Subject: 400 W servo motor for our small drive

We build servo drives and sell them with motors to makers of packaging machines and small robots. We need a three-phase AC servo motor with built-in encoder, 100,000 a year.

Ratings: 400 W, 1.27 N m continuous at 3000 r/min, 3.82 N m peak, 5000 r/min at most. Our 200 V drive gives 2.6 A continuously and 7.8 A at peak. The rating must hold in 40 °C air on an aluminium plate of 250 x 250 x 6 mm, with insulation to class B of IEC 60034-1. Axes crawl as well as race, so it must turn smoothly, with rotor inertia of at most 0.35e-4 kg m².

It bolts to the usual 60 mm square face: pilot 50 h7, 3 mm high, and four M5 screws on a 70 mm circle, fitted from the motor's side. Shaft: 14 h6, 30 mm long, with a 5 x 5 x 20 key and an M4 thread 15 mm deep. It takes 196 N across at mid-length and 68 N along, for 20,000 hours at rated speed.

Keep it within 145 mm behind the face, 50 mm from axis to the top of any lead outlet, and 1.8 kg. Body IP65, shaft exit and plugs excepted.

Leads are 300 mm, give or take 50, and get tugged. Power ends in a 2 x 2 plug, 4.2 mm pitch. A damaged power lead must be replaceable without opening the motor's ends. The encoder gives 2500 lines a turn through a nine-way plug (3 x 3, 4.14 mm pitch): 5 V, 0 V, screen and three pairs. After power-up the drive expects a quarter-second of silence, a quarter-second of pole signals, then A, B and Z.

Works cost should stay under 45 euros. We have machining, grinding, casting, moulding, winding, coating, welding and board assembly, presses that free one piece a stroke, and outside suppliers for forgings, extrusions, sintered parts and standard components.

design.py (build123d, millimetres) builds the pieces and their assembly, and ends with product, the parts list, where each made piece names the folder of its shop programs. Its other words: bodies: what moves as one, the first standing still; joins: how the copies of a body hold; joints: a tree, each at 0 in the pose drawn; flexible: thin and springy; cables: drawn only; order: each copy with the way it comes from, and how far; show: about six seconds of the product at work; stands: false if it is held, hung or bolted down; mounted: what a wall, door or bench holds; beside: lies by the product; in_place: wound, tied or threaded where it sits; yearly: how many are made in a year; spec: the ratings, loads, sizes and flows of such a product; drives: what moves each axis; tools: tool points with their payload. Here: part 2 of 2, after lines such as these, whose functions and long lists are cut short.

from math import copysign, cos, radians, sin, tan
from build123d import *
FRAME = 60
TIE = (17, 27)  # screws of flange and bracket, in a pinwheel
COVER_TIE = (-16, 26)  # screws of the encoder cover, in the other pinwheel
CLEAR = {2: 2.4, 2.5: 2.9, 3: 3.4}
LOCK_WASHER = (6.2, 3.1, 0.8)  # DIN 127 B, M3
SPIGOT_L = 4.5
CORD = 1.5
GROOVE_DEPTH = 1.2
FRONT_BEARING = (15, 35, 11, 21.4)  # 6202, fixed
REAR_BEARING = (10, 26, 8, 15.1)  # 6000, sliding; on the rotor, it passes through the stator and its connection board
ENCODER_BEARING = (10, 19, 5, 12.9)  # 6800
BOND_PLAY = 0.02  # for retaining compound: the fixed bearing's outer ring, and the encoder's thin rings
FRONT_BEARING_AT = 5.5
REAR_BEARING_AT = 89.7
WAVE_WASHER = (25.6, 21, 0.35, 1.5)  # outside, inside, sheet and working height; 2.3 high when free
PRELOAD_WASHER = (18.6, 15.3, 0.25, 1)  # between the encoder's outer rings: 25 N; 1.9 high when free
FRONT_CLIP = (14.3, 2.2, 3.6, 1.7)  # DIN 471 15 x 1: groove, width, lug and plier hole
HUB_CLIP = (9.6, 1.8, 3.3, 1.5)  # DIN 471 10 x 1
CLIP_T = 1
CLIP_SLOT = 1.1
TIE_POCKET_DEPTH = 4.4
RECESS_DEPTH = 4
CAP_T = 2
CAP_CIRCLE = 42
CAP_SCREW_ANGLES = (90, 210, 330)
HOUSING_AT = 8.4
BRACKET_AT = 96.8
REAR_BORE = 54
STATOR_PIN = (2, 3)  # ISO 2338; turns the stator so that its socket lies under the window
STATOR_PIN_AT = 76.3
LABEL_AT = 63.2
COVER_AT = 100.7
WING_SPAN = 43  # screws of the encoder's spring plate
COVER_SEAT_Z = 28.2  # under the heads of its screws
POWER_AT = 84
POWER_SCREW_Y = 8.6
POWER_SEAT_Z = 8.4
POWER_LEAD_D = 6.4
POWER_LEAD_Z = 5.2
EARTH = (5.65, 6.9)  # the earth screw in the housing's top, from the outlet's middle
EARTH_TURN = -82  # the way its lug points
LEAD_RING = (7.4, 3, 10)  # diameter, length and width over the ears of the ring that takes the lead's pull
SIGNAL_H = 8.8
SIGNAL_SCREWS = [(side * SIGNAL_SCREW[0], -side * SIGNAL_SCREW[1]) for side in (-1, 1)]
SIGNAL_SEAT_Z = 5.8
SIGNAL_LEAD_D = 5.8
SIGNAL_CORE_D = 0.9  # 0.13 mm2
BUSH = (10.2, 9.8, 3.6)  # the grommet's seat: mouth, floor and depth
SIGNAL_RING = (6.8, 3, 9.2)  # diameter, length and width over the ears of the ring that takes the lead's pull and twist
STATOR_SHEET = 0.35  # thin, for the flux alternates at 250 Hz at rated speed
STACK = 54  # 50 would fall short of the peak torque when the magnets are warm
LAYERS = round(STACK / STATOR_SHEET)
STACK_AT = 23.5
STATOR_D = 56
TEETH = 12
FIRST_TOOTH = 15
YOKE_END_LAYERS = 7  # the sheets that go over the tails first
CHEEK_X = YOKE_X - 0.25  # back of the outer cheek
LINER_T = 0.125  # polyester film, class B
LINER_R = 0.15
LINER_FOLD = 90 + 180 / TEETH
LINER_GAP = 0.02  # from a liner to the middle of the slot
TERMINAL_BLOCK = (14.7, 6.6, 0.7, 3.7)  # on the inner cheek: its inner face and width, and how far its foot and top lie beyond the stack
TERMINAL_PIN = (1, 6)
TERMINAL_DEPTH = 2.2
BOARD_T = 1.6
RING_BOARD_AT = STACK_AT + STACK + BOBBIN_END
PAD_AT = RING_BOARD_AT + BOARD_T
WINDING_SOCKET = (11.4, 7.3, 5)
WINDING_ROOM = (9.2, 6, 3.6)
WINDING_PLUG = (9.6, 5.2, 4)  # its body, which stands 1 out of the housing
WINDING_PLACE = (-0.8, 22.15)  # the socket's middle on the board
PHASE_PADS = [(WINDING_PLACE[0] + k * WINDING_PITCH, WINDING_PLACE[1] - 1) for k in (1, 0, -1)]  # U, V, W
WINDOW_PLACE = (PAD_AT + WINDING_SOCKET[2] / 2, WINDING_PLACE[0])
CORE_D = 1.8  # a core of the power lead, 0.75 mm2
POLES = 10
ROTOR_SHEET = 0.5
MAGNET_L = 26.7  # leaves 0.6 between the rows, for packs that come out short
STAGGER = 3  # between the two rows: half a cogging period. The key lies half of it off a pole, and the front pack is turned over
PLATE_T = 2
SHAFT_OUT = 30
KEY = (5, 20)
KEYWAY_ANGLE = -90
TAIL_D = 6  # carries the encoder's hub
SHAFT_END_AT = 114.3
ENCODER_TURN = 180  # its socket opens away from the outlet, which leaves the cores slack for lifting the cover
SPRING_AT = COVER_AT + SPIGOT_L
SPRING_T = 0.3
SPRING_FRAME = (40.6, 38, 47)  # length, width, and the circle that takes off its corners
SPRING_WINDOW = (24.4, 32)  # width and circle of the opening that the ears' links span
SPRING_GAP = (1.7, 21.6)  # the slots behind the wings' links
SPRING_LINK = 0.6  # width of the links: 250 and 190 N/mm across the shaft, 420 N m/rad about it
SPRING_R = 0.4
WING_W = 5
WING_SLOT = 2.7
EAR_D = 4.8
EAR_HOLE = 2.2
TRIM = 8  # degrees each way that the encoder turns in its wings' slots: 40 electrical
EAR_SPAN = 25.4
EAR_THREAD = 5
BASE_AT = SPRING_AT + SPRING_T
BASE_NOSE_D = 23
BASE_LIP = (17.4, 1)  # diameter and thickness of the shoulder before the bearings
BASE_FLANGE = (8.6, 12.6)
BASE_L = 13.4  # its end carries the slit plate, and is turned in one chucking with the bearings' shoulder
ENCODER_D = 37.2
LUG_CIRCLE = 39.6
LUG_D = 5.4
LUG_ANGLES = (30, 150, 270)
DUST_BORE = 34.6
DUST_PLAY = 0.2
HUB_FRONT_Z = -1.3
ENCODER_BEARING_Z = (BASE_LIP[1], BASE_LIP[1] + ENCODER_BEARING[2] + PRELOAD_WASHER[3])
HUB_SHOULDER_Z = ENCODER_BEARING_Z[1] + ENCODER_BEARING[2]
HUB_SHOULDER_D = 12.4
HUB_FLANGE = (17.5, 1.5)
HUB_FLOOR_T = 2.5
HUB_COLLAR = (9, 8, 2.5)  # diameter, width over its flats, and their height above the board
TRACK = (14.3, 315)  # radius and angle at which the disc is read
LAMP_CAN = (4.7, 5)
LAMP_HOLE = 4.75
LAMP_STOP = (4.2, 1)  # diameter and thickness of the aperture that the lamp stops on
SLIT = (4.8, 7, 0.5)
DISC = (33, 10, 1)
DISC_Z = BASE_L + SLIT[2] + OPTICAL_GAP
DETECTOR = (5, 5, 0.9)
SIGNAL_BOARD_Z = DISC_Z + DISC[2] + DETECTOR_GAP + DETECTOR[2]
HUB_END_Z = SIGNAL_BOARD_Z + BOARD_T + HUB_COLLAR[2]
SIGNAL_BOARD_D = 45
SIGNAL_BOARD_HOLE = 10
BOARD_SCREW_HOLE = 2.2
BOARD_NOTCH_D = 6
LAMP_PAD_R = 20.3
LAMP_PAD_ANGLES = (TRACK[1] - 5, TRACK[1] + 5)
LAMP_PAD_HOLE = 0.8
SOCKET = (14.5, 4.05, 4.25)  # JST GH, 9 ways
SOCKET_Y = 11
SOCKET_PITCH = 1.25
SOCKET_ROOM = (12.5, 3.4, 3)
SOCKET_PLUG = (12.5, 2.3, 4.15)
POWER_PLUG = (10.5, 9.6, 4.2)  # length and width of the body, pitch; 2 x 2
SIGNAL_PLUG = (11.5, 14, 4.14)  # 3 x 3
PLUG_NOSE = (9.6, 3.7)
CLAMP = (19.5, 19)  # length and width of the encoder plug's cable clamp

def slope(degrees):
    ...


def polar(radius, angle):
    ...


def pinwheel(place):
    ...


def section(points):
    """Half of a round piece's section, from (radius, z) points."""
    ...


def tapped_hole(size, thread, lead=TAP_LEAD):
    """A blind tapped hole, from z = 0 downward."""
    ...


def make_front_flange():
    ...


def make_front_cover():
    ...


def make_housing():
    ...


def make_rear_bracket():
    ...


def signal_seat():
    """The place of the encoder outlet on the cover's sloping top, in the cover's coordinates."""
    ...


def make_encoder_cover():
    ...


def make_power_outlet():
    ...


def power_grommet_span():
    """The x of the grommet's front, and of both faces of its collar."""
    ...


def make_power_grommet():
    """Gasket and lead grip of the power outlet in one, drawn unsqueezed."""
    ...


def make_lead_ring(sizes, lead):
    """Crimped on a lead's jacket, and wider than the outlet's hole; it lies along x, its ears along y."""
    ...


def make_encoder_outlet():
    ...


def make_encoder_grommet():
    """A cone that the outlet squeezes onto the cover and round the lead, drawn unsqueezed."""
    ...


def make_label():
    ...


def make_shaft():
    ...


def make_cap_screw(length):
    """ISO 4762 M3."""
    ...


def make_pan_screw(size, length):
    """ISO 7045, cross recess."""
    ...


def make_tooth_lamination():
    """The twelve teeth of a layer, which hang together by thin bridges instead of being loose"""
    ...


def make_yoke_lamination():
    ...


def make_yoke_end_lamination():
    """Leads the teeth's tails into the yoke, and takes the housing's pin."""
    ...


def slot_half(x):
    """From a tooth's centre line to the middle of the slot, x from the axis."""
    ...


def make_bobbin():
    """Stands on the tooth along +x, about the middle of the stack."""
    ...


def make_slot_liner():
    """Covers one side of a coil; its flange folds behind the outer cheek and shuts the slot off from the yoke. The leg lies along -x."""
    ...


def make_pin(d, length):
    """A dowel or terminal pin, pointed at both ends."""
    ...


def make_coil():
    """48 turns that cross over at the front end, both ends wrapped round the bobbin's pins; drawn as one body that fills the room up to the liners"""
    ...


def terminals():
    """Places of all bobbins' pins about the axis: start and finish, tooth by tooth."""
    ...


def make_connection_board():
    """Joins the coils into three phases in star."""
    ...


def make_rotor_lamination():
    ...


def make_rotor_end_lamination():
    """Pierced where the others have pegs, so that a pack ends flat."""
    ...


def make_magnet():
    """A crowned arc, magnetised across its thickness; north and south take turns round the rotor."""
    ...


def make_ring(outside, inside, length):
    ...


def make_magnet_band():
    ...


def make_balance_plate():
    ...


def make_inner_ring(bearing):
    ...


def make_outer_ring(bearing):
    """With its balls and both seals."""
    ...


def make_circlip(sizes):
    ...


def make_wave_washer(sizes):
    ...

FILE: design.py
def make_o_ring(bore):
    """As it lies stretched on the floor of its groove, for a housing of that bore."""
    with BuildPart() as ring:
        Torus(bore / 2 - GROOVE_DEPTH + CORD / 2, CORD / 2)
    return ring.part


def make_earth_lug():
    """Bare crimp ring terminal 1.25-3; its wire leaves along +x."""
    with BuildPart() as lug:
        with BuildSketch():
            Circle(5.5 / 2)
            Rectangle(5.5, 2.8, align=(Align.MIN, Align.CENTER))
            Circle(3.2 / 2, mode=Mode.SUBTRACT)
        extrude(amount=0.8)
        with BuildSketch(Plane.YZ.offset(4.8)):
            with Locations((0, 1.7)):
                Circle(1.7)
                Circle(CORE_D / 2, mode=Mode.SUBTRACT)
        extrude(amount=4.2)
    return lug.part


def make_lock_washer():
    """Pressed flat."""
    with BuildPart() as washer:
        add(make_ring(*LOCK_WASHER))
        Box(LOCK_WASHER[0], 0.4, 2 * LOCK_WASHER[2], align=(Align.MAX, Align.CENTER, Align.CENTER), mode=Mode.SUBTRACT)
    return washer.part


def make_key():
    """DIN 6885 A."""
    width, length = KEY
    with BuildPart() as key:
        with BuildSketch():
            SlotOverall(length, width)
        extrude(amount=width)
    return key.part


def encoder_outline(plane):
    """The outline that the encoder's base and dust ring share: a circle with three lugs."""
    with BuildSketch(plane) as outline:
        Circle(ENCODER_D / 2)
        with PolarLocations(LUG_CIRCLE / 2 - LUG_D / 2, 3, LUG_ANGLES[0]):
            SlotCenterToCenter(LUG_D, LUG_D)
        fillet([v for v in outline.vertices() if Vector(v).length < ENCODER_D / 2 + 0.01], 1)
    return outline.sketch


def base_bore():
    """Inside of the encoder's base, from its rear: the seat of both bearings and their shoulder."""
    seat, (lip, thick) = (ENCODER_BEARING[1] + BOND_PLAY) / 2, BASE_LIP
    return [(seat + 0.3, BASE_L), (seat, BASE_L - 0.3), (seat, thick), (lip / 2, thick), (lip / 2, 0)]


def base_pilot():
    """The step that centres the dust ring, from its end to its foot."""
    pilot = (DUST_BORE - DUST_PLAY) / 2
    return [(pilot - 0.3, BASE_L), (pilot, BASE_L - 0.3), (pilot, BASE_FLANGE[1])]


def base_blank():
    """The encoder's base without its pilot and holes."""
    front, rear = BASE_FLANGE
    with BuildPart() as blank:
        with BuildSketch() as foot:
            Circle(BASE_NOSE_D / 2)
            SlotCenterToCenter(EAR_SPAN, 5, rotation=90)  # bosses for the spring plate's ears
            fillet([v for v in foot.vertices() if 1 < abs(v.X) < 3 and abs(v.Y) < BASE_NOSE_D / 2], 1.2)
        extrude(amount=front, taper=-2)
        extrude(encoder_outline(Plane.XY.offset(front)), amount=rear - front)
        fillet([e for e in blank.edges().group_by(Axis.Z)[2] if Vector((e @ 0.5).X, (e @ 0.5).Y).length < DUST_BORE / 2], 0.6)
    return blank.part


def make_encoder_base():
    with BuildPart() as base:
        add(base_blank())
        revolve(section([(0, BASE_L), *base_pilot(), (0, BASE_FLANGE[1])]), Axis.Z)
        revolve(section([(0, BASE_L), *base_bore(), (0, 0)]), Axis.Z, mode=Mode.SUBTRACT)
        with PolarLocations(LUG_CIRCLE / 2, 3, LUG_ANGLES[0]):
            Hole(2 / 2)
        with Locations(Location((*polar(*TRACK), 0), (180, 0, 0))):
            CounterBoreHole(LAMP_STOP[0] / 2, LAMP_HOLE / 2, BASE_L - LAMP_STOP[1])
        with Locations(*[Location((0, side * EAR_SPAN / 2, 0), (180, 0, 0)) for side in (-1, 1)]):
            add(tapped_hole(2, EAR_THREAD), mode=Mode.SUBTRACT)
    return base.part


def hub_profile():
    """Outside of the encoder's hub, from its front: circlip groove, bearing seat, shoulder, the disc's flange and spigot, the collar."""
    seat, groove, spigot_r, collar = (ENCODER_BEARING[0] - BOND_PLAY) / 2, HUB_CLIP[0] / 2, DISC[1] / 2 - BOND_PLAY, HUB_COLLAR[0] / 2
    clip, under, disc = BASE_LIP[1] - CLIP_T, DISC_Z - HUB_FLANGE[1], DISC_Z + DISC[2]
    return [(seat - 0.3, HUB_FRONT_Z), (seat, HUB_FRONT_Z + 0.3), (seat, clip), (groove, clip), (groove, clip + CLIP_SLOT), (seat, clip + CLIP_SLOT), (seat, HUB_SHOULDER_Z),
            (HUB_SHOULDER_D / 2, HUB_SHOULDER_Z), (HUB_SHOULDER_D / 2, under), (HUB_FLANGE[0] / 2, under), (HUB_FLANGE[0] / 2, DISC_Z),
            (spigot_r, DISC_Z), (spigot_r, disc), (collar, disc + 0.8), (collar, HUB_END_Z - 0.3), (collar - 0.3, HUB_END_Z)]


def make_encoder_hub():
    floor, bore, bolt = SHAFT_END_AT - BASE_AT, TAIL_D / 2, CLEAR[3] / 2
    inside = [(bore, HUB_END_Z), (bore, floor + HUB_FLOOR_T), (bolt, floor + HUB_FLOOR_T), (bolt, floor), (bore, floor), (bore, HUB_FRONT_Z + 0.3), (bore + 0.3, HUB_FRONT_Z)]
    with BuildPart() as hub:
        revolve(section(hub_profile() + inside), Axis.Z)
        collar, across, high = HUB_COLLAR
        with Locations((0, 0, HUB_END_Z)), GridLocations(0, across + collar, 1, 2):  # flats by which it is turned to the poles, and held against its bolt
            Box(collar, collar, 2 * high, mode=Mode.SUBTRACT)
    return hub.part


def wing_arcs(width):
    """Two slots of that width along the way that the wings' screws take while the encoder is trimmed."""
    with BuildSketch() as arcs:
        for angle in (0, 180):
            with BuildLine(mode=Mode.PRIVATE):
                arc = CenterArc((0, 0), WING_SPAN / 2, angle - TRIM, 2 * TRIM)
            SlotArc(arc, width)
    return arcs.sketch


def make_spring_plate():
    """Holds the encoder against turning and lets it follow the shaft: the wings' links give along x, the ears' along y, and both along z."""
    (length, width, circle), (across, opening) = SPRING_FRAME, SPRING_WINDOW
    with BuildSketch() as window:
        Circle(opening / 2)
        Rectangle(across, opening + 1, mode=Mode.INTERSECT)
        with GridLocations(0, EAR_SPAN, 1, 2):
            Rectangle(across, SPRING_LINK, mode=Mode.SUBTRACT)
            Circle(EAR_D / 2, mode=Mode.SUBTRACT)
        fillet(window.vertices(), SPRING_R)
    with BuildPart() as plate:
        with BuildSketch() as flat:
            Rectangle(length, width)
            Circle(circle / 2, mode=Mode.INTERSECT)
            add(window.sketch, mode=Mode.SUBTRACT)
            with GridLocations(length - 2 * SPRING_LINK - SPRING_GAP[0], 0, 2, 1):
                RectangleRounded(*SPRING_GAP, SPRING_R, mode=Mode.SUBTRACT)
            add(wing_arcs(WING_W))
            fillet([v for v in flat.vertices() if WING_W - 1 < abs(v.Y) < WING_W + 1], SPRING_R)
            add(wing_arcs(WING_SLOT), mode=Mode.SUBTRACT)
        extrude(amount=SPRING_T)
        with GridLocations(0, EAR_SPAN, 1, 2):
            Hole(EAR_HOLE / 2)
    return plate.part


def make_dust_ring():
    high = SIGNAL_BOARD_Z - BASE_FLANGE[1]
    with BuildPart() as ring:
        extrude(encoder_outline(Plane.XY), amount=high, taper=0.7)
        with BuildSketch():
            Circle(DUST_BORE / 2)
            with PolarLocations(LUG_CIRCLE / 2, 3, LUG_ANGLES[0]):
                Circle(2.3 / 2)
        extrude(amount=high, taper=-0.7, mode=Mode.SUBTRACT)
    return ring.part


def make_encoder_board():
    """Detector on its underside; multiplexer, line driver and socket on top."""
    with BuildPart() as board:
        add(make_ring(SIGNAL_BOARD_D, SIGNAL_BOARD_HOLE, BOARD_T))
        extrude(wing_arcs(BOARD_NOTCH_D), amount=BOARD_T, mode=Mode.SUBTRACT)  # ways for the driver to the wings' screws
        with PolarLocations(LUG_CIRCLE / 2, 3, LUG_ANGLES[0]):
            Hole(BOARD_SCREW_HOLE / 2)
        with Locations(*[polar(LAMP_PAD_R, angle) for angle in LAMP_PAD_ANGLES]):
            Hole(LAMP_PAD_HOLE / 2)
    return board.part


def make_tile(sizes):
    """The detector's package, or the slit plate."""
    with BuildPart() as tile:
        Box(*sizes, align=(Align.CENTER, Align.CENTER, Align.MIN))
    return tile.part


def make_lamp():
    """A point source behind a collimating lens, in a metal can."""
    can, length = LAMP_CAN
    with BuildPart() as lamp:
        Cylinder(can / 2, length, align=(Align.CENTER, Align.CENTER, Align.MIN))
        with BuildSketch(Plane.XZ):
            with BuildLine():
                crown = TangentArc((0, length + 0.7), (LAMP_STOP[0] / 2 - 0.1, length), tangent=(1, 0))
                Polyline(crown @ 1, (0, length), crown @ 0)
            make_face()
        revolve(axis=Axis.Z)
        with GridLocations(2.5, 0, 2, 1):
            Box(0.5, 0.5, 4, align=(Align.CENTER, Align.CENTER, Align.MAX))
    return lamp.part


def board_plug_nose(socket, room, play):
    """The keyed part of a board's plug that goes into its socket."""
    wide, deep, high = room
    with BuildPart() as nose:
        with BuildSketch(Plane.XZ.offset(-socket[1] / 2)) as face:
            with Locations((0, socket[2] / 2)):
                Rectangle(wide + play, high + play)
            chamfer(face.vertices().group_by(Axis.Y)[-1], 0.6)
        extrude(amount=deep)
    return nose.part


def make_board_socket(sizes, room):
    """Lies on its board, open toward +y."""
    with BuildPart() as socket:
        Box(*sizes, align=(Align.CENTER, Align.CENTER, Align.MIN))
        add(board_plug_nose(sizes, room, 0), mode=Mode.SUBTRACT)
    return socket.part


def make_board_plug(socket, room, body):
    with BuildPart() as plug:
        add(board_plug_nose(socket, room, 0.02))
        with Locations((0, socket[1] / 2, socket[2] / 2)):
            Box(*body, align=(Align.CENTER, Align.MIN, Align.CENTER))
    return plug.part


def make_lead_plug(sizes, ways):
    """A plug along +x with ways x ways noses, some of them keyed, and a latch on top."""
    (length, width, pitch), (reach, nose) = sizes, PLUG_NOSE
    with BuildPart() as plug:
        Box(length, width, width, align=(Align.MIN, Align.CENTER, Align.CENTER))
        with BuildSketch(Plane.YZ.offset(length)) as noses:
            with GridLocations(pitch, pitch, ways, ways):
                Rectangle(nose, nose)
            chamfer([v for face in noses.faces()[::3] for v in face.vertices().group_by(Axis.Y)[0]], 0.9)
            with GridLocations(pitch, pitch, ways, ways):
                Circle(1.1, mode=Mode.SUBTRACT)
        extrude(amount=reach)
        with BuildSketch(Plane.XZ):
            with Locations((length, width / 2)):
                Polygon((-3, 0), (-1.5, 0), (-1.5, 1.8), (3.5, 1.8), (3.5, 0.5), (5, 0.5), (6, 2), (5, 3), (-8.5, 3), (-8.5, 1.8), (-3, 1.8), align=None)
        extrude(amount=1.7, both=True)
    return plug.part


def make_encoder_plug():
    """With its screwed cable clamp behind it."""
    length, width = CLAMP
    with BuildPart() as plug:
        add(make_lead_plug(SIGNAL_PLUG, 3))
        with BuildSketch(Plane.XY):
            Polygon((0, -width / 2), (0, width / 2), (-6, width / 2), (-12, 6), (-length, 6), (-length, -6), (-12, -6), (-6, -width / 2), align=None)
        extrude(amount=SIGNAL_PLUG[1] / 2 + 0.5, both=True)
        with BuildSketch(Plane.XZ):
            with Locations((4 - length, 0)), GridLocations(0, 10, 1, 2):
                Circle(2)
        extrude(amount=7, both=True)
    return plug.part


def at(z, x=0, y=0, turn=0, flip=False):
    """The place of a round piece, z behind the mounting face; flip turns its own z toward the shaft's tip."""
    return Location(Plane((0, 0, FRAME / 2), x_dir=(0, 1, 0), z_dir=(1, 0, 0))) * Location((x, y, z), turn) * Rot(180 if flip else 0, 0, 0)


def on_encoder(z, x=0, y=0, turn=0):
    """The place of a piece of the encoder, z behind the nose of its base."""
    return at(BASE_AT, turn=ENCODER_TURN) * Location((x, y, z), turn)


def liner_place():
    """The place of a slot liner on the +y side of its bobbin."""
    half, back = 180 / TEETH, CHEEK_X + LINER_T
    along = Vector(polar(1, half))
    corner = Vector(back, slot_half(back) - LINER_GAP / cos(radians(half)))
    return Location(Plane(corner - along * (LINER_R + LINER_T) * slope(LINER_FOLD / 2), x_dir=along, z_dir=(*polar(1, half - 90), 0)))


def way(outward, around, angle, rearward=0):
    """A direction in the motor at that angle about the shaft."""
    return (Vector(0, *polar(outward, angle)) + Vector(0, *polar(around, angle + 90)) + Vector(rearward, 0, 0)).normalized()


def cable(d, finish, points):
    return {"d": d, "finish": finish, "through": [["frame", list(Vector(place)), list(Vector(heading).normalized())] for place, heading in points]}


def names(piece, count, first=1):
    return [f"{piece}-{k}" for k in range(first, first + count)]


def put(copies, side, travel):
    return {"put": [copies] if isinstance(copies, str) else copies, "from": list(side), "travel": travel}


FRONT, REAR, UP, DOWN = (-1, 0, 0), (1, 0, 0), (0, 0, 1), (0, 0, -1)
TOOTH_ANGLES = [FIRST_TOOTH + 360 * k / TEETH for k in range(TEETH)]
PACK_TURNS = (KEYWAY_ANGLE + STAGGER / 2, KEYWAY_ANGLE - STAGGER / 2)
PACKS = [at(STACK_AT + STACK / 2, turn=turn, flip=front) for turn, front in zip(PACK_TURNS, (True, False))]  # each counts from the middle of the core
PACK_SHEETS = round(STACK / 2 / ROTOR_SHEET) - 1  # without its end sheet
MAGNET_PLACES = [(z, turn + 360 * k / POLES) for z, turn in zip((STACK_AT, STACK_AT + STACK - MAGNET_L), PACK_TURNS) for k in range(POLES)]
STATOR_LAYERS = [at(STACK_AT + STACK - k * STATOR_SHEET, turn=FIRST_TOOTH, flip=True) for k in reversed(range(LAYERS))]  # pegs to the front; the last lies on the housing's shoulder
TEETH_PLACES = [at(STACK_AT + STACK / 2, turn=angle) for angle in TOOTH_ANGLES]
WINDING_SOCKET_PLACE = at(PAD_AT, *WINDING_PLACE)
POWER_OUTLET = Location((POWER_AT, 0, FRAME))
SIGNAL_OUTLET = at(COVER_AT) * Location(signal_seat())
EARTH_LUG = POWER_OUTLET * Location(EARTH, EARTH_TURN)
LAMP = on_encoder(BASE_L - LAMP_STOP[1] - LAMP_CAN[1], *polar(*TRACK), turn=TRACK[1] + 90)
BOARD_SOCKET = on_encoder(SIGNAL_BOARD_Z + BOARD_T, y=SOCKET_Y)
LEAD_RING_PLACE = POWER_OUTLET * Pos(power_grommet_span()[-1], 0, POWER_LEAD_Z)
POWER_PLUG_PLACE = Location((178, 42, POWER_PLUG[1] / 2))
SIGNAL_PLUG_PLACE = Location((84, 62, SIGNAL_PLUG[1] / 2 + 0.5), 180)
KEY_PLACE = Location((55, 40, 0))

LEAD_Z = FRAME + POWER_LEAD_Z
JACKET_END = LEAD_RING_PLACE.position + Vector(LEAD_RING[1], 0, 0)
POWER_STRIP = POWER_PLUG_PLACE.position - Vector(11, 0, 0)
POWER_ARCH = Vector(36, 42, -11)  # from its rise to its fall
POWER_RISE = [(Vector(73.5, 0, LEAD_Z), Vector(FRONT)), (Vector(55.6, 0, 74), Vector(-1, 0, 1)), (Vector(45.5, 0, 99), Vector(UP))]
POWER_LEAD = [(JACKET_END, FRONT), *POWER_RISE, (Vector(45.5, 0, 125) + POWER_ARCH / 2, (6, 7, 0)), *[(place + POWER_ARCH, -heading) for place, heading in POWER_RISE[:0:-1]],
              ((114, 42, 49), (2, 0, -1)), ((139, 42, 22), (1, 0, -1.4)), (POWER_STRIP, REAR)]
SIGNAL_UP = SIGNAL_OUTLET.z_axis.direction
SIGNAL_JACKET_END = SIGNAL_OUTLET.position - SIGNAL_UP * 3.4
SIGNAL_ARCH = Vector(49, 50, -13)
SIGNAL_RISE = [(SIGNAL_OUTLET.position + SIGNAL_UP * SIGNAL_H, SIGNAL_UP), (Vector(123.3, 0, 86), Vector(-0.3, 0, 1))]
SIGNAL_LEAD = [(SIGNAL_JACKET_END, SIGNAL_UP), *SIGNAL_RISE, (Vector(112, 0, 127) + SIGNAL_ARCH / 2, (1, 1, 0)), *[(place + SIGNAL_ARCH, -heading) for place, heading in SIGNAL_RISE[::-1]],
               ((174, 54, 38), (-0.1, 0.3, -1)), ((142, 62, SIGNAL_PLUG_PLACE.position.Z), FRONT), (SIGNAL_PLUG_PLACE.position + Vector(CLAMP[0], 0, 0), FRONT)]

# Cores of the power lead: three down into the winding's plug, and the earth over them to its lug
CORE_COLOURS = ["red plastic", "white plastic", "black plastic", "green plastic"]
CORE_STARTS = [(1, -1), (-1, 1), (-1, -1), (1, 1)]
CORE_ENDS = [
    *[[((WINDOW_PLACE[0], y, FRAME / 2 + WINDING_PLACE[1] + WINDING_SOCKET[1] / 2 + WINDING_PLUG[1]), DOWN)] for y, _ in PHASE_PADS],
    [((POWER_AT + 3, 1.2, FRAME + 9), REAR), ((POWER_AT + 6.7, -4, FRAME + 9), (0, -1, 0)), ((POWER_AT + 7, -7.8, FRAME + 5.4), DOWN),
     ((EARTH_LUG * Pos(9, 0, 1.7)).position, -EARTH_LUG.x_axis.direction)],
]
CORES = [cable(CORE_D, colour, [(JACKET_END + Vector(0, y, z), REAR), *ends]) for colour, (y, z), ends in zip(CORE_COLOURS, CORE_STARTS, CORE_ENDS)]
TAILS = [cable(CORE_D, colour, [(POWER_STRIP + Vector(0, y, z), REAR), (POWER_PLUG_PLACE.position + Vector(0, y, z) * POWER_PLUG[2] / 2, REAR)]) for colour, (y, z) in zip(CORE_COLOURS, CORE_STARTS)]

# Cores of the encoder lead, in the order of the board's socket: A, /A, B, /B, Z, /Z, 5 V, 0 V and the screen's drain wire
SIGNAL_COLOURS = ["black plastic", "grey plastic", "white plastic", "purple plastic", "orange plastic", "yellow plastic", "brown plastic", "blue plastic", "tin"]
HOOK_R = 2.8  # they run down behind the socket and turn up into its plug
PLUG_WAYS = [(BOARD_SOCKET * Pos((4 - k) * SOCKET_PITCH, SOCKET[1] / 2 + SOCKET_PLUG[1], SOCKET[2] / 2)).position for k in range(len(SIGNAL_COLOURS))]
SIGNAL_CORES = [cable(SIGNAL_CORE_D, colour, [(SIGNAL_JACKET_END + Vector(k % 3 - 1, k // 3 - 1, 0) * 1.4 * SIGNAL_CORE_D, DOWN), (end + Vector(2 * HOOK_R, 0, SOCKET_Y), DOWN),
                                              (end + Vector(2 * HOOK_R, 0, 0), DOWN), (end + Vector(HOOK_R, 0, -HOOK_R), FRONT), (end, UP)])
                for k, (colour, end) in enumerate(zip(SIGNAL_COLOURS, PLUG_WAYS))]
LAMP_WIRES = [cable(0.6, colour, [((LAMP * Pos(1.25 * side, 0, -3.5)).position, way(1, 0, TRACK[1] + ENCODER_TURN)),
                                  *[(on_encoder(z, *polar(LAMP_PAD_R, angle)).position, REAR) for z in (BASE_FLANGE[0], SIGNAL_BOARD_Z)]])
              for colour, side, angle in zip(("red plastic", "black plastic"), (-1, 1), LAMP_PAD_ANGLES)]

if __name__ == "__main__":
    tooth, yoke, yoke_end = make_tooth_lamination(), make_yoke_lamination(), make_yoke_end_lamination()
    rotor_sheet, rotor_end, liner, terminal_pin = make_rotor_lamination(), make_rotor_end_lamination(), make_slot_liner(), make_pin(*TERMINAL_PIN)
    bobbin, coil, magnet, balance_plate = make_bobbin(), make_coil(), make_magnet(), make_balance_plate()
    small_inner, small_outer, rear_o_ring = make_inner_ring(ENCODER_BEARING), make_outer_ring(ENCODER_BEARING), make_o_ring(REAR_BORE)
    m3x10, m3x40, m2x4, m2x6, m2x10 = make_cap_screw(10), make_cap_screw(40), make_pan_screw(2, 4), make_pan_screw(2, 6), make_pan_screw(2, 10)
    wing_screw, outlet_screw = make_pan_screw(2.5, 6), make_pan_screw(2.5, 12)
    assembly = Compound(children=[
        at(HOUSING_AT) * make_housing(),  # Housing-1
        at(0) * make_front_flange(),  # Front flange-1
        at(0) * make_front_cover(),  # Front cover-1
        at(BRACKET_AT) * make_rear_bracket(),  # Rear bracket-1
        at(COVER_AT) * make_encoder_cover(),  # Encoder cover-1
        Location((LABEL_AT, -FRAME / 2, FRAME / 2), (90, 0, 0)) * make_label(),  # Label-1

        *[place * tooth for place in STATOR_LAYERS],  # Tooth lamination
        *[place * yoke for place in STATOR_LAYERS[:-YOKE_END_LAYERS]],  # Yoke lamination
        *[place * yoke_end for place in STATOR_LAYERS[-YOKE_END_LAYERS:]],  # Yoke end lamination
        *[place * bobbin for place in TEETH_PLACES],  # Bobbin
        *[place * coil for place in TEETH_PLACES],  # Coil
        *[place * Rot(side, 0, 0) * liner_place() * liner for place in TEETH_PLACES for side in (0, 180)],  # Slot liner
        *[at(STACK_AT + STACK + TERMINAL_BLOCK[3] - TERMINAL_DEPTH, x, y) * terminal_pin for x, y in terminals()],  # Terminal pin
        at(RING_BOARD_AT) * make_connection_board(),  # Connection board-1
        WINDING_SOCKET_PLACE * make_board_socket(WINDING_SOCKET, WINDING_ROOM),  # Winding socket-1
        WINDING_SOCKET_PLACE * make_board_plug(WINDING_SOCKET, WINDING_ROOM, WINDING_PLUG),  # Winding plug-1
        Location((STATOR_PIN_AT, 0, FRAME - STATOR_PIN[1])) * make_pin(*STATOR_PIN),  # Stator pin-1
        at(0, turn=KEYWAY_ANGLE) * make_shaft(),  # Shaft-1
        *[pack * Pos(0, 0, k * ROTOR_SHEET) * rotor_sheet for pack in PACKS for k in range(PACK_SHEETS)],  # Rotor lamination
        *[pack * Pos(0, 0, PACK_SHEETS * ROTOR_SHEET) * rotor_end for pack in PACKS],  # Rotor end lamination
        *[at(z, turn=angle) * magnet for z, angle in MAGNET_PLACES],  # Magnet
        at(STACK_AT) * make_magnet_band(),  # Magnet band-1
        *[at(z) * balance_plate for z in (STACK_AT - PLATE_T, STACK_AT + STACK)],  # Balance plate
        at(FRONT_BEARING_AT) * make_inner_ring(FRONT_BEARING),  # Front bearing inner ring-1
        at(FRONT_BEARING_AT) * make_outer_ring(FRONT_BEARING),  # Front bearing outer ring-1
        at(REAR_BEARING_AT) * make_inner_ring(REAR_BEARING),  # Rear bearing inner ring-1
        at(REAR_BEARING_AT) * make_outer_ring(REAR_BEARING),  # Rear bearing outer ring-1
        at(FRONT_BEARING_AT - CLIP_T) * make_circlip(FRONT_CLIP),  # Shaft circlip-1
        at(REAR_BEARING_AT + REAR_BEARING[2]) * make_wave_washer(WAVE_WASHER),  # Wave washer-1
        at(HOUSING_AT + SPIGOT_L / 2) * make_o_ring(STATOR_D),  # Flange O-ring-1
        *[at(z) * rear_o_ring for z in (BRACKET_AT - SPIGOT_L / 2, COVER_AT + SPIGOT_L / 2)],  # Bracket O-ring
        EARTH_LUG * make_earth_lug(),  # Earth lug-1
        EARTH_LUG * Pos(0, 0, 0.8) * make_lock_washer(),  # Earth washer-1
        EARTH_LUG * Pos(0, 0, 0.8 + LOCK_WASHER[2]) * make_pan_screw(3, 6),  # Earth screw-1
        at(SPRING_AT) * make_spring_plate(),  # Spring plate-1
        on_encoder(0) * make_encoder_base(),  # Encoder base-1
        at(BASE_AT) * make_encoder_hub(),  # Encoder hub-1
        *[at(BASE_AT + z) * small_inner for z in ENCODER_BEARING_Z],  # Encoder bearing inner ring
        *[at(BASE_AT + z) * small_outer for z in ENCODER_BEARING_Z],  # Encoder bearing outer ring
        at(BASE_AT + ENCODER_BEARING_Z[0] + ENCODER_BEARING[2]) * make_wave_washer(PRELOAD_WASHER),  # Preload washer-1
        at(BASE_AT + BASE_LIP[1] - CLIP_T) * make_circlip(HUB_CLIP),  # Hub circlip-1
        at(BASE_AT + DISC_Z) * make_ring(*DISC),  # Code disc-1
        LAMP * make_lamp(),  # Lamp-1
        on_encoder(BASE_FLANGE[1]) * make_dust_ring(),  # Dust ring-1
        on_encoder(SIGNAL_BOARD_Z) * make_encoder_board(),  # Encoder board-1
        on_encoder(SIGNAL_BOARD_Z - DETECTOR[2], *polar(*TRACK), turn=TRACK[1]) * make_tile(DETECTOR),  # Detector-1
        on_encoder(BASE_L, *polar(*TRACK), turn=TRACK[1]) * make_tile(SLIT),  # Slit plate-1
        BOARD_SOCKET * make_board_socket(SOCKET, SOCKET_ROOM),  # Board socket-1
        BOARD_SOCKET * make_board_plug(SOCKET, SOCKET_ROOM, SOCKET_PLUG),  # Board plug-1
        POWER_OUTLET * make_power_outlet(),  # Power outlet-1
        POWER_OUTLET * make_power_grommet(),  # Power grommet-1
        LEAD_RING_PLACE * make_lead_ring(LEAD_RING, POWER_LEAD_D),  # Lead ring-1
        SIGNAL_OUTLET * make_encoder_outlet(),  # Encoder outlet-1
        SIGNAL_OUTLET * make_encoder_grommet(),  # Encoder grommet-1
        SIGNAL_OUTLET * Pos(0, 0, BUSH[2]) * Rot(0, -90, 0) * make_lead_ring(SIGNAL_RING, SIGNAL_LEAD_D),  # Encoder lead ring-1
        POWER_PLUG_PLACE * make_lead_plug(POWER_PLUG, 2),  # Power plug-1
        SIGNAL_PLUG_PLACE * make_encoder_plug(),  # Encoder plug-1
        KEY_PLACE * make_key(),  # Key-1
        *[at(TIE_POCKET_DEPTH, x, y, flip=True) * m3x10 for x, y in pinwheel(TIE)],  # Flange screw
        *[at(COVER_AT, x, y) * m3x10 for x, y in pinwheel(TIE)],  # Bracket screw
        *[at(COVER_AT + COVER_SEAT_Z, x, y) * m3x40 for x, y in pinwheel(COVER_TIE)],  # Cover screw
        *[at(RECESS_DEPTH - CAP_T, *polar(CAP_CIRCLE / 2, angle), flip=True) * m2x6 for angle in CAP_SCREW_ANGLES],  # Front cover screw
        *[POWER_OUTLET * Pos(0, side * POWER_SCREW_Y, POWER_SEAT_Z) * outlet_screw for side in (-1, 1)],  # Power outlet screw
        *[SIGNAL_OUTLET * Pos(x, y, SIGNAL_SEAT_Z) * m2x10 for x, y in SIGNAL_SCREWS],  # Encoder outlet screw
        *[on_encoder(SIGNAL_BOARD_Z + BOARD_T, *polar(LUG_CIRCLE / 2, angle)) * m2x10 for angle in LUG_ANGLES],  # Board screw
        *[at(SPRING_AT, 0, side * EAR_SPAN / 2, flip=True) * m2x4 for side in (-1, 1)],  # Ear screw
        *[at(BASE_AT, side * WING_SPAN / 2) * wing_screw for side in (-1, 1)],  # Wing screw
        at(SHAFT_END_AT + HUB_FLOOR_T) * m3x10,  # Hub bolt-1
    ])

TEETH_STACK = names("Tooth lamination", LAYERS)
YOKE_STACK = names("Yoke lamination", LAYERS - YOKE_END_LAYERS) + names("Yoke end lamination", YOKE_END_LAYERS)
ROTOR_PACKS = [[*names("Rotor lamination", PACK_SHEETS, k * PACK_SHEETS + 1), f"Rotor end lamination-{k + 1}"] for k in (0, 1)]
ROTOR_STACK = ROTOR_PACKS[0] + ROTOR_PACKS[1]
BOBBINS, COILS, MAGNETS = names("Bobbin", TEETH), names("Coil", TEETH), names("Magnet", 2 * POLES)
LINERS, PINS = ([names(piece, 2, 2 * k + 1) for k in range(TEETH)] for piece in ("Slot liner", "Terminal pin"))  # two of each to a bobbin
BLACK_STEEL, STATOR_STEEL, ROTOR_STEEL = "blackened steel", "electrical steel M270-35A", "electrical steel M400-50A"

product = {
    "name": "AC servo motor 400 W, 60 mm frame",
    "yearly": 100000,
    "pieces": {
        "Housing": {"folder": "housing", "material": "aluminium 6063-T6", "finish": "#202023 anodised aluminium"},
        "Front flange": {"folder": "front_flange", "material": "aluminium A380", "finish": "bright aluminium"},
        "Front cover": {"folder": "front_cover", "material": "aluminium A380", "finish": "black paint"},
        "Rear bracket": {"folder": "rear_bracket", "material": "aluminium A380", "finish": "black paint"},
        "Encoder cover": {"folder": "encoder_cover", "material": "aluminium A380", "finish": "black paint"},
        "Label": {"folder": "label", "material": "PET", "finish": "white plastic"},
        "Tooth lamination": {"folder": "tooth_lamination", "material": STATOR_STEEL, "finish": "steel"},
        "Yoke lamination": {"folder": "yoke_lamination", "material": STATOR_STEEL, "finish": "steel"},
        "Rotor lamination": {"folder": "rotor_lamination", "material": ROTOR_STEEL, "finish": "steel"},
        "Yoke end lamination": {"folder": "yoke_end_lamination", "material": STATOR_STEEL, "finish": "steel"},
        "Rotor end lamination": {"folder": "rotor_end_lamination", "material": ROTOR_STEEL, "finish": "steel"},
        "Bobbin": {"folder": "bobbin", "material": "PBT-GF30 V0", "finish": "white plastic"},
        "Slot liner": {"folder": "slot_liner", "material": "PET", "finish": "white plastic"},
        "Connection board": {"folder": "connection_board", "material": "FR4", "finish": "green plastic"},
        "Shaft": {"folder": "shaft", "material": "steel C45", "finish": "bright steel"},
        "Balance plate": {"folder": "balance_plate", "material": "brass C260", "finish": "brass"},
        "Spring plate": {"folder": "spring_plate", "material": "stainless spring steel 301", "finish": "stainless steel", "flexible": True},
        "Encoder base": {"folder": "encoder_base", "material": "aluminium A380", "finish": "aluminium"},
        "Encoder hub": {"folder": "encoder_hub", "material": "stainless steel 303", "finish": "stainless steel"},
        "Dust ring": {"folder": "dust_ring", "material": "PBT-GF30", "finish": "black plastic"},
        "Encoder board": {"folder": "encoder_board", "material": "FR4", "finish": "green plastic"},
        "Power outlet": {"folder": "power_outlet", "material": "PA6-GF30 V0", "finish": "black plastic"},
        "Power grommet": {"folder": "power_grommet", "material": "rubber NBR", "finish": "black rubber"},
        "Encoder outlet": {"folder": "encoder_outlet", "material": "PA6-GF30 V0", "finish": "black plastic"},
        "Encoder grommet": {"folder": "encoder_grommet", "material": "rubber NBR", "finish": "black rubber"},
        "Coil": {"bought": "enamelled copper winding wire 0.53, grade 2, class F: 48 turns, 6.3 m", "material": "copper", "finish": "copper", "grams": 12.6},
        "Terminal pin": {"bought": "round terminal pin 1 x 6 with a knurled foot, tinned brass", "material": "brass C260", "finish": "tin", "grams": 0.04},
        "Winding socket": {"bought": "keyed board socket, side entry, 3 ways, pitch 3, 8.5 A 600 V", "material": "PA6-GF30 V0", "finish": "black plastic", "grams": 0.6},
        "Winding plug": {"bought": "keyed crimp plug, 3 ways, pitch 3, 8.5 A 600 V", "material": "PA6-GF30 V0", "finish": "black plastic", "grams": 0.6},
        "Stator pin": {"bought": "ISO2338 2x3"},
        "Magnet": {"bought": "neodymium arc magnet N48SH, R11.5 x 3 x 26.7, nickel-plated", "material": "neodymium", "finish": "nickel", "grams": 4.3},
        "Magnet band": {"bought": "glass-fibre banding tape 0.2, resin-impregnated", "material": "glass fibre", "finish": "#d9cf9c plastic", "grams": 1.8},
        "Front bearing inner ring": {"bought": "BEARING 6202"},
        "Front bearing outer ring": {"bought": "BEARING 6202"},
        "Rear bearing inner ring": {"bought": "BEARING 6000"},
        "Rear bearing outer ring": {"bought": "BEARING 6000"},
        "Encoder bearing inner ring": {"bought": "BEARING 6800"},
        "Encoder bearing outer ring": {"bought": "BEARING 6800"},
        "Shaft circlip": {"bought": "shaft circlip DIN 471 15 x 1, groove 14.3 x 1.1", "material": "spring steel", "finish": BLACK_STEEL, "grams": 0.7},
        "Hub circlip": {"bought": "shaft circlip DIN 471 10 x 1, groove 9.6 x 1.1", "material": "spring steel", "finish": BLACK_STEEL, "grams": 0.4},
        "Wave washer": {"bought": "wave spring washer for bearing 6000, 25.6 x 21 x 0.35, 45 N", "material": "spring steel", "finish": "bright steel", "grams": 0.5, "flexible": True},
        "Preload washer": {"bought": "wave spring washer for bearing 626, 18.6 x 15.3 x 0.25, 25 N", "material": "spring steel", "finish": "bright steel", "grams": 0.17, "flexible": True},
        "Flange O-ring": {"bought": "O-ring 53 x 1.5, NBR 70", "material": "rubber NBR", "finish": "black rubber", "grams": 0.4},
        "Bracket O-ring": {"bought": "O-ring 51 x 1.5, NBR 70", "material": "rubber NBR", "finish": "black rubber", "grams": 0.4},
        "Earth lug": {"bought": "bare crimp ring terminal 1.25-3, M3, for the earth wire", "material": "copper", "finish": "tin", "grams": 0.4},
        "Earth washer": {"bought": "spring lock washer M3, DIN 127 B, 3.1 x 6.2 x 0.8", "material": "spring steel", "finish": "zinc steel", "grams": 0.14},
        "Lead ring": {"bought": "two-ear crimp ring for a 6.4 cable, 3 wide", "material": "stainless steel 304", "finish": "stainless steel", "grams": 0.3},
        "Encoder lead ring": {"bought": "two-ear crimp ring for a 5.8 cable, 3 wide", "material": "stainless steel 304", "finish": "stainless steel", "grams": 0.3},
        "Code disc": {"bought": "encoder code disc 33 x 10 x 1, chrome on glass, 2500 lines, index and 10-pole tracks", "material": "glass", "finish": "clear", "grams": 2},
        "Slit plate": {"bought": "encoder slit plate 4.8 x 7 x 0.5, chrome on glass, 2500 lines", "material": "glass", "finish": "clear", "grams": 0.04},
        "Detector": {"bought": "photodiode array chip for encoders, 5 V, QFN-32", "material": "epoxy", "finish": "black plastic", "grams": 0.1},
        "Lamp": {"bought": "collimated infrared LED for encoders, 850 nm point source, beam 4 wide within 1 degree, can 4.7, 50 mA at most", "material": "glass", "finish": "clear", "grams": 0.3},
        "Board socket": {"bought": "board socket JST SM09B-GHS-TB, 9 ways, 1 A, 105 C", "material": "PA6", "finish": "white plastic", "grams": 0.4},
        "Board plug": {"bought": "crimp plug JST GHR-09V-S, 9 ways, 1 A, 105 C", "material": "PA6", "finish": "white plastic", "grams": 0.2},
        "Power plug": {"bought": "keyed power plug 2 x 2, pitch 4.2, 9 A 600 V: U, V, W, earth", "material": "PA6", "finish": "white plastic", "grams": 3},
        "Encoder plug": {"bought": "keyed signal plug 3 x 3, pitch 4.14, with cable clamp", "material": "PA6", "finish": "white plastic", "grams": 9},
        "Key": {"bought": "parallel key DIN6885 A 5 x 5 x 20, steel C45", "material": "steel C45", "finish": "bright steel", "grams": 3.7},
        "Flange screw": {"bought": "ISO4762 M3x10", "finish": BLACK_STEEL},
        "Bracket screw": {"bought": "ISO4762 M3x10", "finish": BLACK_STEEL},
        "Cover screw": {"bought": "ISO4762 M3x40", "finish": BLACK_STEEL},
        "Hub bolt": {"bought": "ISO4762 M3x10"},
        "Front cover screw": {"bought": "ISO7045 M2x6", "finish": BLACK_STEEL},
        "Power outlet screw": {"bought": "ISO7045 M2.5x12", "finish": BLACK_STEEL},
        "Encoder outlet screw": {"bought": "ISO7045 M2x10", "finish": BLACK_STEEL},
        "Board screw": {"bought": "ISO7045 M2x10"},
        "Ear screw": {"bought": "ISO7045 M2x4"},
        "Wing screw": {"bought": "ISO7045 M2.5x6"},
        "Earth screw": {"bought": "ISO7045 M3x6"},
    },
    "bodies": {
        "frame": ["Housing-1"],
        "rotor": ["Shaft-1", *ROTOR_STACK, *MAGNETS, "Magnet band-1", *names("Balance plate", 2), "Front bearing inner ring-1", "Rear bearing inner ring-1", "Shaft circlip-1",
                  "Encoder hub-1", *names("Encoder bearing inner ring", 2), "Hub circlip-1", "Code disc-1", "Hub bolt-1"],
    },
    "joins": [
        *[[a, b, "glue"] for a, b in zip(TEETH_STACK, TEETH_STACK[1:])],  # interlocked in the die; the strip's bonding varnish stiffens the bridges
        *[[a, b, "weld"] for a, b in zip(YOKE_STACK, YOKE_STACK[1:])],  # interlocked in the die, then by laser down the grooves
        *[[a, b, "press"] for pack in ROTOR_PACKS for a, b in zip(pack, pack[1:])],  # the interlocks
        *[[sheet, "Housing-1", "press"] for sheet in YOKE_STACK],  # the housing is shrunk on at 180 C
        ["Stator pin-1", "Housing-1", "press"],
        *[[a, b, "press"] for a, b in zip(TEETH_STACK, YOKE_STACK[:-YOKE_END_LAYERS])],  # the dovetails
        *[[bobbin, TEETH_STACK[0], "glue"] for bobbin in BOBBINS],
        *[[coil, bobbin, "linked"] for coil, bobbin in zip(COILS, BOBBINS)],
        *[[liner, bobbin, "glue"] for pair, bobbin in zip(LINERS, BOBBINS) for liner in pair],  # the flange is self-adhesive
        *[[pin, bobbin, "press"] for pair, bobbin in zip(PINS, BOBBINS) for pin in pair],
        *[[pin, other, "solder"] for pair, coil in zip(PINS, COILS) for pin in pair for other in (coil, "Connection board-1")],
        ["Winding socket-1", "Connection board-1", "solder"],  # its tails are clipped to 0.5, for they lie over the coils' ends
        ["Winding plug-1", "Winding socket-1", "press"],  # a friction lock
        *[[sheet, "Shaft-1", "press"] for sheet in ROTOR_STACK + names("Balance plate", 2)],
        *[[magnet, f"Balance plate-{k // POLES + 1}", "glue"] for k, magnet in enumerate(MAGNETS)],
        *[["Magnet band-1", magnet, "glue"] for magnet in MAGNETS],  # the tape's resin
        ["Front bearing inner ring-1", "Shaft-1", "press"],
        ["Front bearing outer ring-1", "Front flange-1", "glue"],  # retaining compound: no end play under the cover, and no creep when the flange is hot
        ["Rear bearing inner ring-1", "Shaft-1", "press"],
        ["Shaft circlip-1", "Shaft-1", "snap"],
        *[[ring, "Encoder hub-1", "glue"] for ring in names("Encoder bearing inner ring", 2)],  # retaining compound, which cures while the preload washer holds the outer rings apart
        *[[ring, "Encoder base-1", "glue"] for ring in names("Encoder bearing outer ring", 2)],
        ["Hub circlip-1", "Encoder hub-1", "snap"],
        ["Code disc-1", "Encoder hub-1", "glue"],
        ["Lamp-1", "Encoder base-1", "glue"],
        ["Detector-1", "Encoder board-1", "solder"],
        ["Slit plate-1", "Encoder base-1", "glue"],  # lined up with the bearings' bore under a microscope
        ["Board socket-1", "Encoder board-1", "solder"],
        ["Board plug-1", "Board socket-1", "press"],
        *[[screw, "Housing-1", "glue"] for screw in names("Power outlet screw", 2)],  # thread sealant, for their holes go through the wall
        ["Hub bolt-1", "Shaft-1", "glue"],  # medium thread locker, as on all screws but the earth's
        ["Label-1", "Housing-1", "glue"],
    ],
    "joints": [{"name": "shaft", "type": "hinge", "on": "frame", "moves": "rotor", "at": [0, 0, FRAME / 2], "axis": [1, 0, 0]}],
    "drives": [{"joint": "shaft", "by": ["Coil-1", "Magnet-1"], "rated": 1.27, "peak": 3.82, "speed": 30000, "brake": False}],  # 5000 r/min at most
    "tools": [{"on": "Shaft-1", "at": [-SHAFT_OUT, 0, FRAME / 2], "payload_kg": 20}],
    # Supply, all from the servo drive, which also holds the fuses, the overload trip and the stop contactor:
    #   U, V, W: three-phase, 120 V at 250 Hz and 185 V at 417 Hz, 2.46 A rated, to which the overload trip is set, and 7.8 A peak; power plug, 0.75 mm2 cores, winding plug, connection board, twelve coils in star
    #   earth: power plug, green core, lug on a bare patch of the housing under the outlet; the housing's bare joint faces and screws earth the rest
    #   5 V, 150 mA: encoder plug, screened lead, board plug, encoder board; its detector feeds the lamp with 11 mA by two wires
    #   A, B and Z (after each power-up or dip first nothing, then U, V and W, 0.24 s each): the board's RS-422 driver, three pairs of the same lead, the drive's encoder input
    "cables": [cable(POWER_LEAD_D, "black rubber", POWER_LEAD), cable(SIGNAL_LEAD_D, "black rubber", SIGNAL_LEAD), *CORES, *TAILS, *SIGNAL_CORES, *LAMP_WIRES],
    "order": [
        {"group": "yoke", "steps": [{"put": YOKE_STACK[:1]}, *[put(sheet, REAR, 5) for sheet in YOKE_STACK[1:]]]},
        *[{"group": f"wound bobbin {k + 1}", "steps": [
            {"put": [BOBBINS[k]]},
            put(PINS[k], REAR, 5),
            {"put": [COILS[k]], "in_place": "wound"},
            *[put(liner, way(0, side, angle), 8) for liner, side in zip(LINERS[k], (1, -1))]]} for k, angle in enumerate(TOOTH_ANGLES)],
        {"group": "connection board", "steps": [{"put": ["Connection board-1"]}, put("Winding socket-1", REAR, 5)]},
        {"group": "stator", "steps": [
            {"put": TEETH_STACK[:1]},
            *[put(sheet, REAR, 5) for sheet in TEETH_STACK[1:]],
            *[put(f"@wound bobbin {k + 1}", way(1, 0, angle), 14) for k, angle in enumerate(TOOTH_ANGLES)],
            put("@yoke", FRONT, 66),  # pressed on, end sheets first, with a mandrel in the bore
            put("@connection board", REAR, 10)]},  # its socket over the yoke's notch; then the stator is tested and varnished
        *[{"group": f"rotor pack {k + 1}", "steps": [{"put": pack[-1:]}, *[put(sheet, side, 5) for sheet in pack[-2::-1]]]}  # stacked in the die
          for k, (pack, side) in enumerate(zip(ROTOR_PACKS, (REAR, FRONT)))],
        {"group": "rotor", "steps": [
            {"put": ["Shaft-1"]},
            put("Balance plate-1", REAR, 96),
            put("@rotor pack 1", REAR, 94),
            put("@rotor pack 2", REAR, 67),
            put("Balance plate-2", REAR, 40),
            *[put(magnet, way(1, 0, angle), 10) for magnet, (_, angle) in zip(MAGNETS, MAGNET_PLACES)],
            {"put": ["Magnet band-1"], "in_place": "wound"},
            put(["Rear bearing inner ring-1", "Rear bearing outer ring-1"], REAR, 30)]},  # pressed on by its inner ring, with the shaft's tip on an anvil
        {"group": "front end", "steps": [
            {"put": ["Front flange-1"]},
            put("Flange O-ring-1", REAR, 12),
            put(["Front bearing inner ring-1", "Front bearing outer ring-1"], FRONT, 24),
            put("@rotor", REAR, 52),
            put("Shaft circlip-1", FRONT, 40),
            put("Front cover-1", FRONT, 40),
            put(names("Front cover screw", 3), FRONT, 42)]},
        {"group": "rear end", "steps": [
            {"put": ["Rear bracket-1"]},
            put("Bracket O-ring-1", FRONT, 12),
            put("Bracket O-ring-2", REAR, 8),
            put("Wave washer-1", FRONT, 16)]},
        {"group": "read head", "steps": [{"put": ["Encoder board-1"]}, put("Detector-1", FRONT, 5), put("Board socket-1", REAR, 5)]},
        {"group": "encoder", "steps": [
            {"put": ["Encoder base-1"]},
            put("Lamp-1", FRONT, 16),
            put("Slit plate-1", REAR, 5),
            put(["Encoder bearing inner ring-1", "Encoder bearing outer ring-1"], REAR, 16),
            put("Preload washer-1", REAR, 12),
            put(["Encoder bearing inner ring-2", "Encoder bearing outer ring-2"], REAR, 10),
            put("Encoder hub-1", REAR, 16),
            put("Hub circlip-1", FRONT, 6),
            put("Code disc-1", REAR, 10),
            put("Spring plate-1", FRONT, 5),
            put(names("Ear screw", 2), FRONT, 8),
            put("Dust ring-1", REAR, 8),
            put("@read head", REAR, 10),
            put(names("Board screw", 3), REAR, 16)]},
        {"put": ["Housing-1"]},
        put("Stator pin-1", UP, 6),
        put("@stator", FRONT, 86),
        put("@front end", FRONT, 110),
        put(names("Flange screw", 4), FRONT, 48),
        put("@rear end", REAR, 30),
        put(names("Bracket screw", 4), REAR, 26),
        put("Power grommet-1", UP, 8),  # each lead comes with its outlet and grommet threaded on and its ring crimped
        put("Lead ring-1", UP, 14),
        put("Winding plug-1", UP, 16),
        put("Earth lug-1", UP, 10),
        put("Earth washer-1", UP, 10),
        put("Earth screw-1", UP, 14),
        put("Power outlet-1", UP, 14),
        put(names("Power outlet screw", 2), UP, 20),
        put("@encoder", REAR, 16),
        put("Hub bolt-1", REAR, 24),  # direct current from U to V holds the rotor; an 8 mm spanner turns the hub to the edge of U and holds it
        put(names("Wing screw", 2), REAR, 30),  # tightened once the body is trimmed in the slots, so that the edge of U meets the back-EMF's zero
        put("Board plug-1", DOWN, 8),
        put("Encoder cover-1", REAR, 32),
        put(names("Cover screw", 4), REAR, 48),
        put("Encoder grommet-1", SIGNAL_UP, 16),
        put("Encoder lead ring-1", SIGNAL_UP, 16),
        put("Encoder outlet-1", SIGNAL_UP, 16),
        put(names("Encoder outlet screw", 2), SIGNAL_UP, 20),
        put("Label-1", (0, -1, 0), 10),
        put(["Power plug-1", "Encoder plug-1"], UP, 80),  # crimped to the cores
        put("Key-1", UP, 80),  # packed loose with the motor
    ],
    "show": [
        {"move": {"shaft": 90}, "seconds": 0.7},
        {"move": {"shaft": 180}, "seconds": 0.7},
        {"move": {"shaft": 1260}, "seconds": 2.6, "steady": True},
        {"move": {"shaft": 0}, "seconds": 2},
    ],
    "stands": False,
    "mounted": ["Front flange-1"],
    "beside": ["Power plug-1", "Encoder plug-1", "Key-1"],
    "spec": {
        "grams": 1660,
        "volts": 200,  # at the drive's input, as rated; the motor itself never hangs on the mains
        "watts": 400,
        "mates": [["Front flange-1", "PCD 70"], ["Shaft-1", "M4"]],
        "loads": [{"on": "Shaft-1", "newtons": 196, "way": [0, 0, -1], "at": [-SHAFT_OUT / 2, 0, FRAME / 2]},
                  {"on": "Shaft-1", "newtons": 68, "way": [1, 0, 0], "at": [-SHAFT_OUT, 0, FRAME / 2]},
                  {"joint": "shaft", "newton_metres": 3.82}],
    },
}
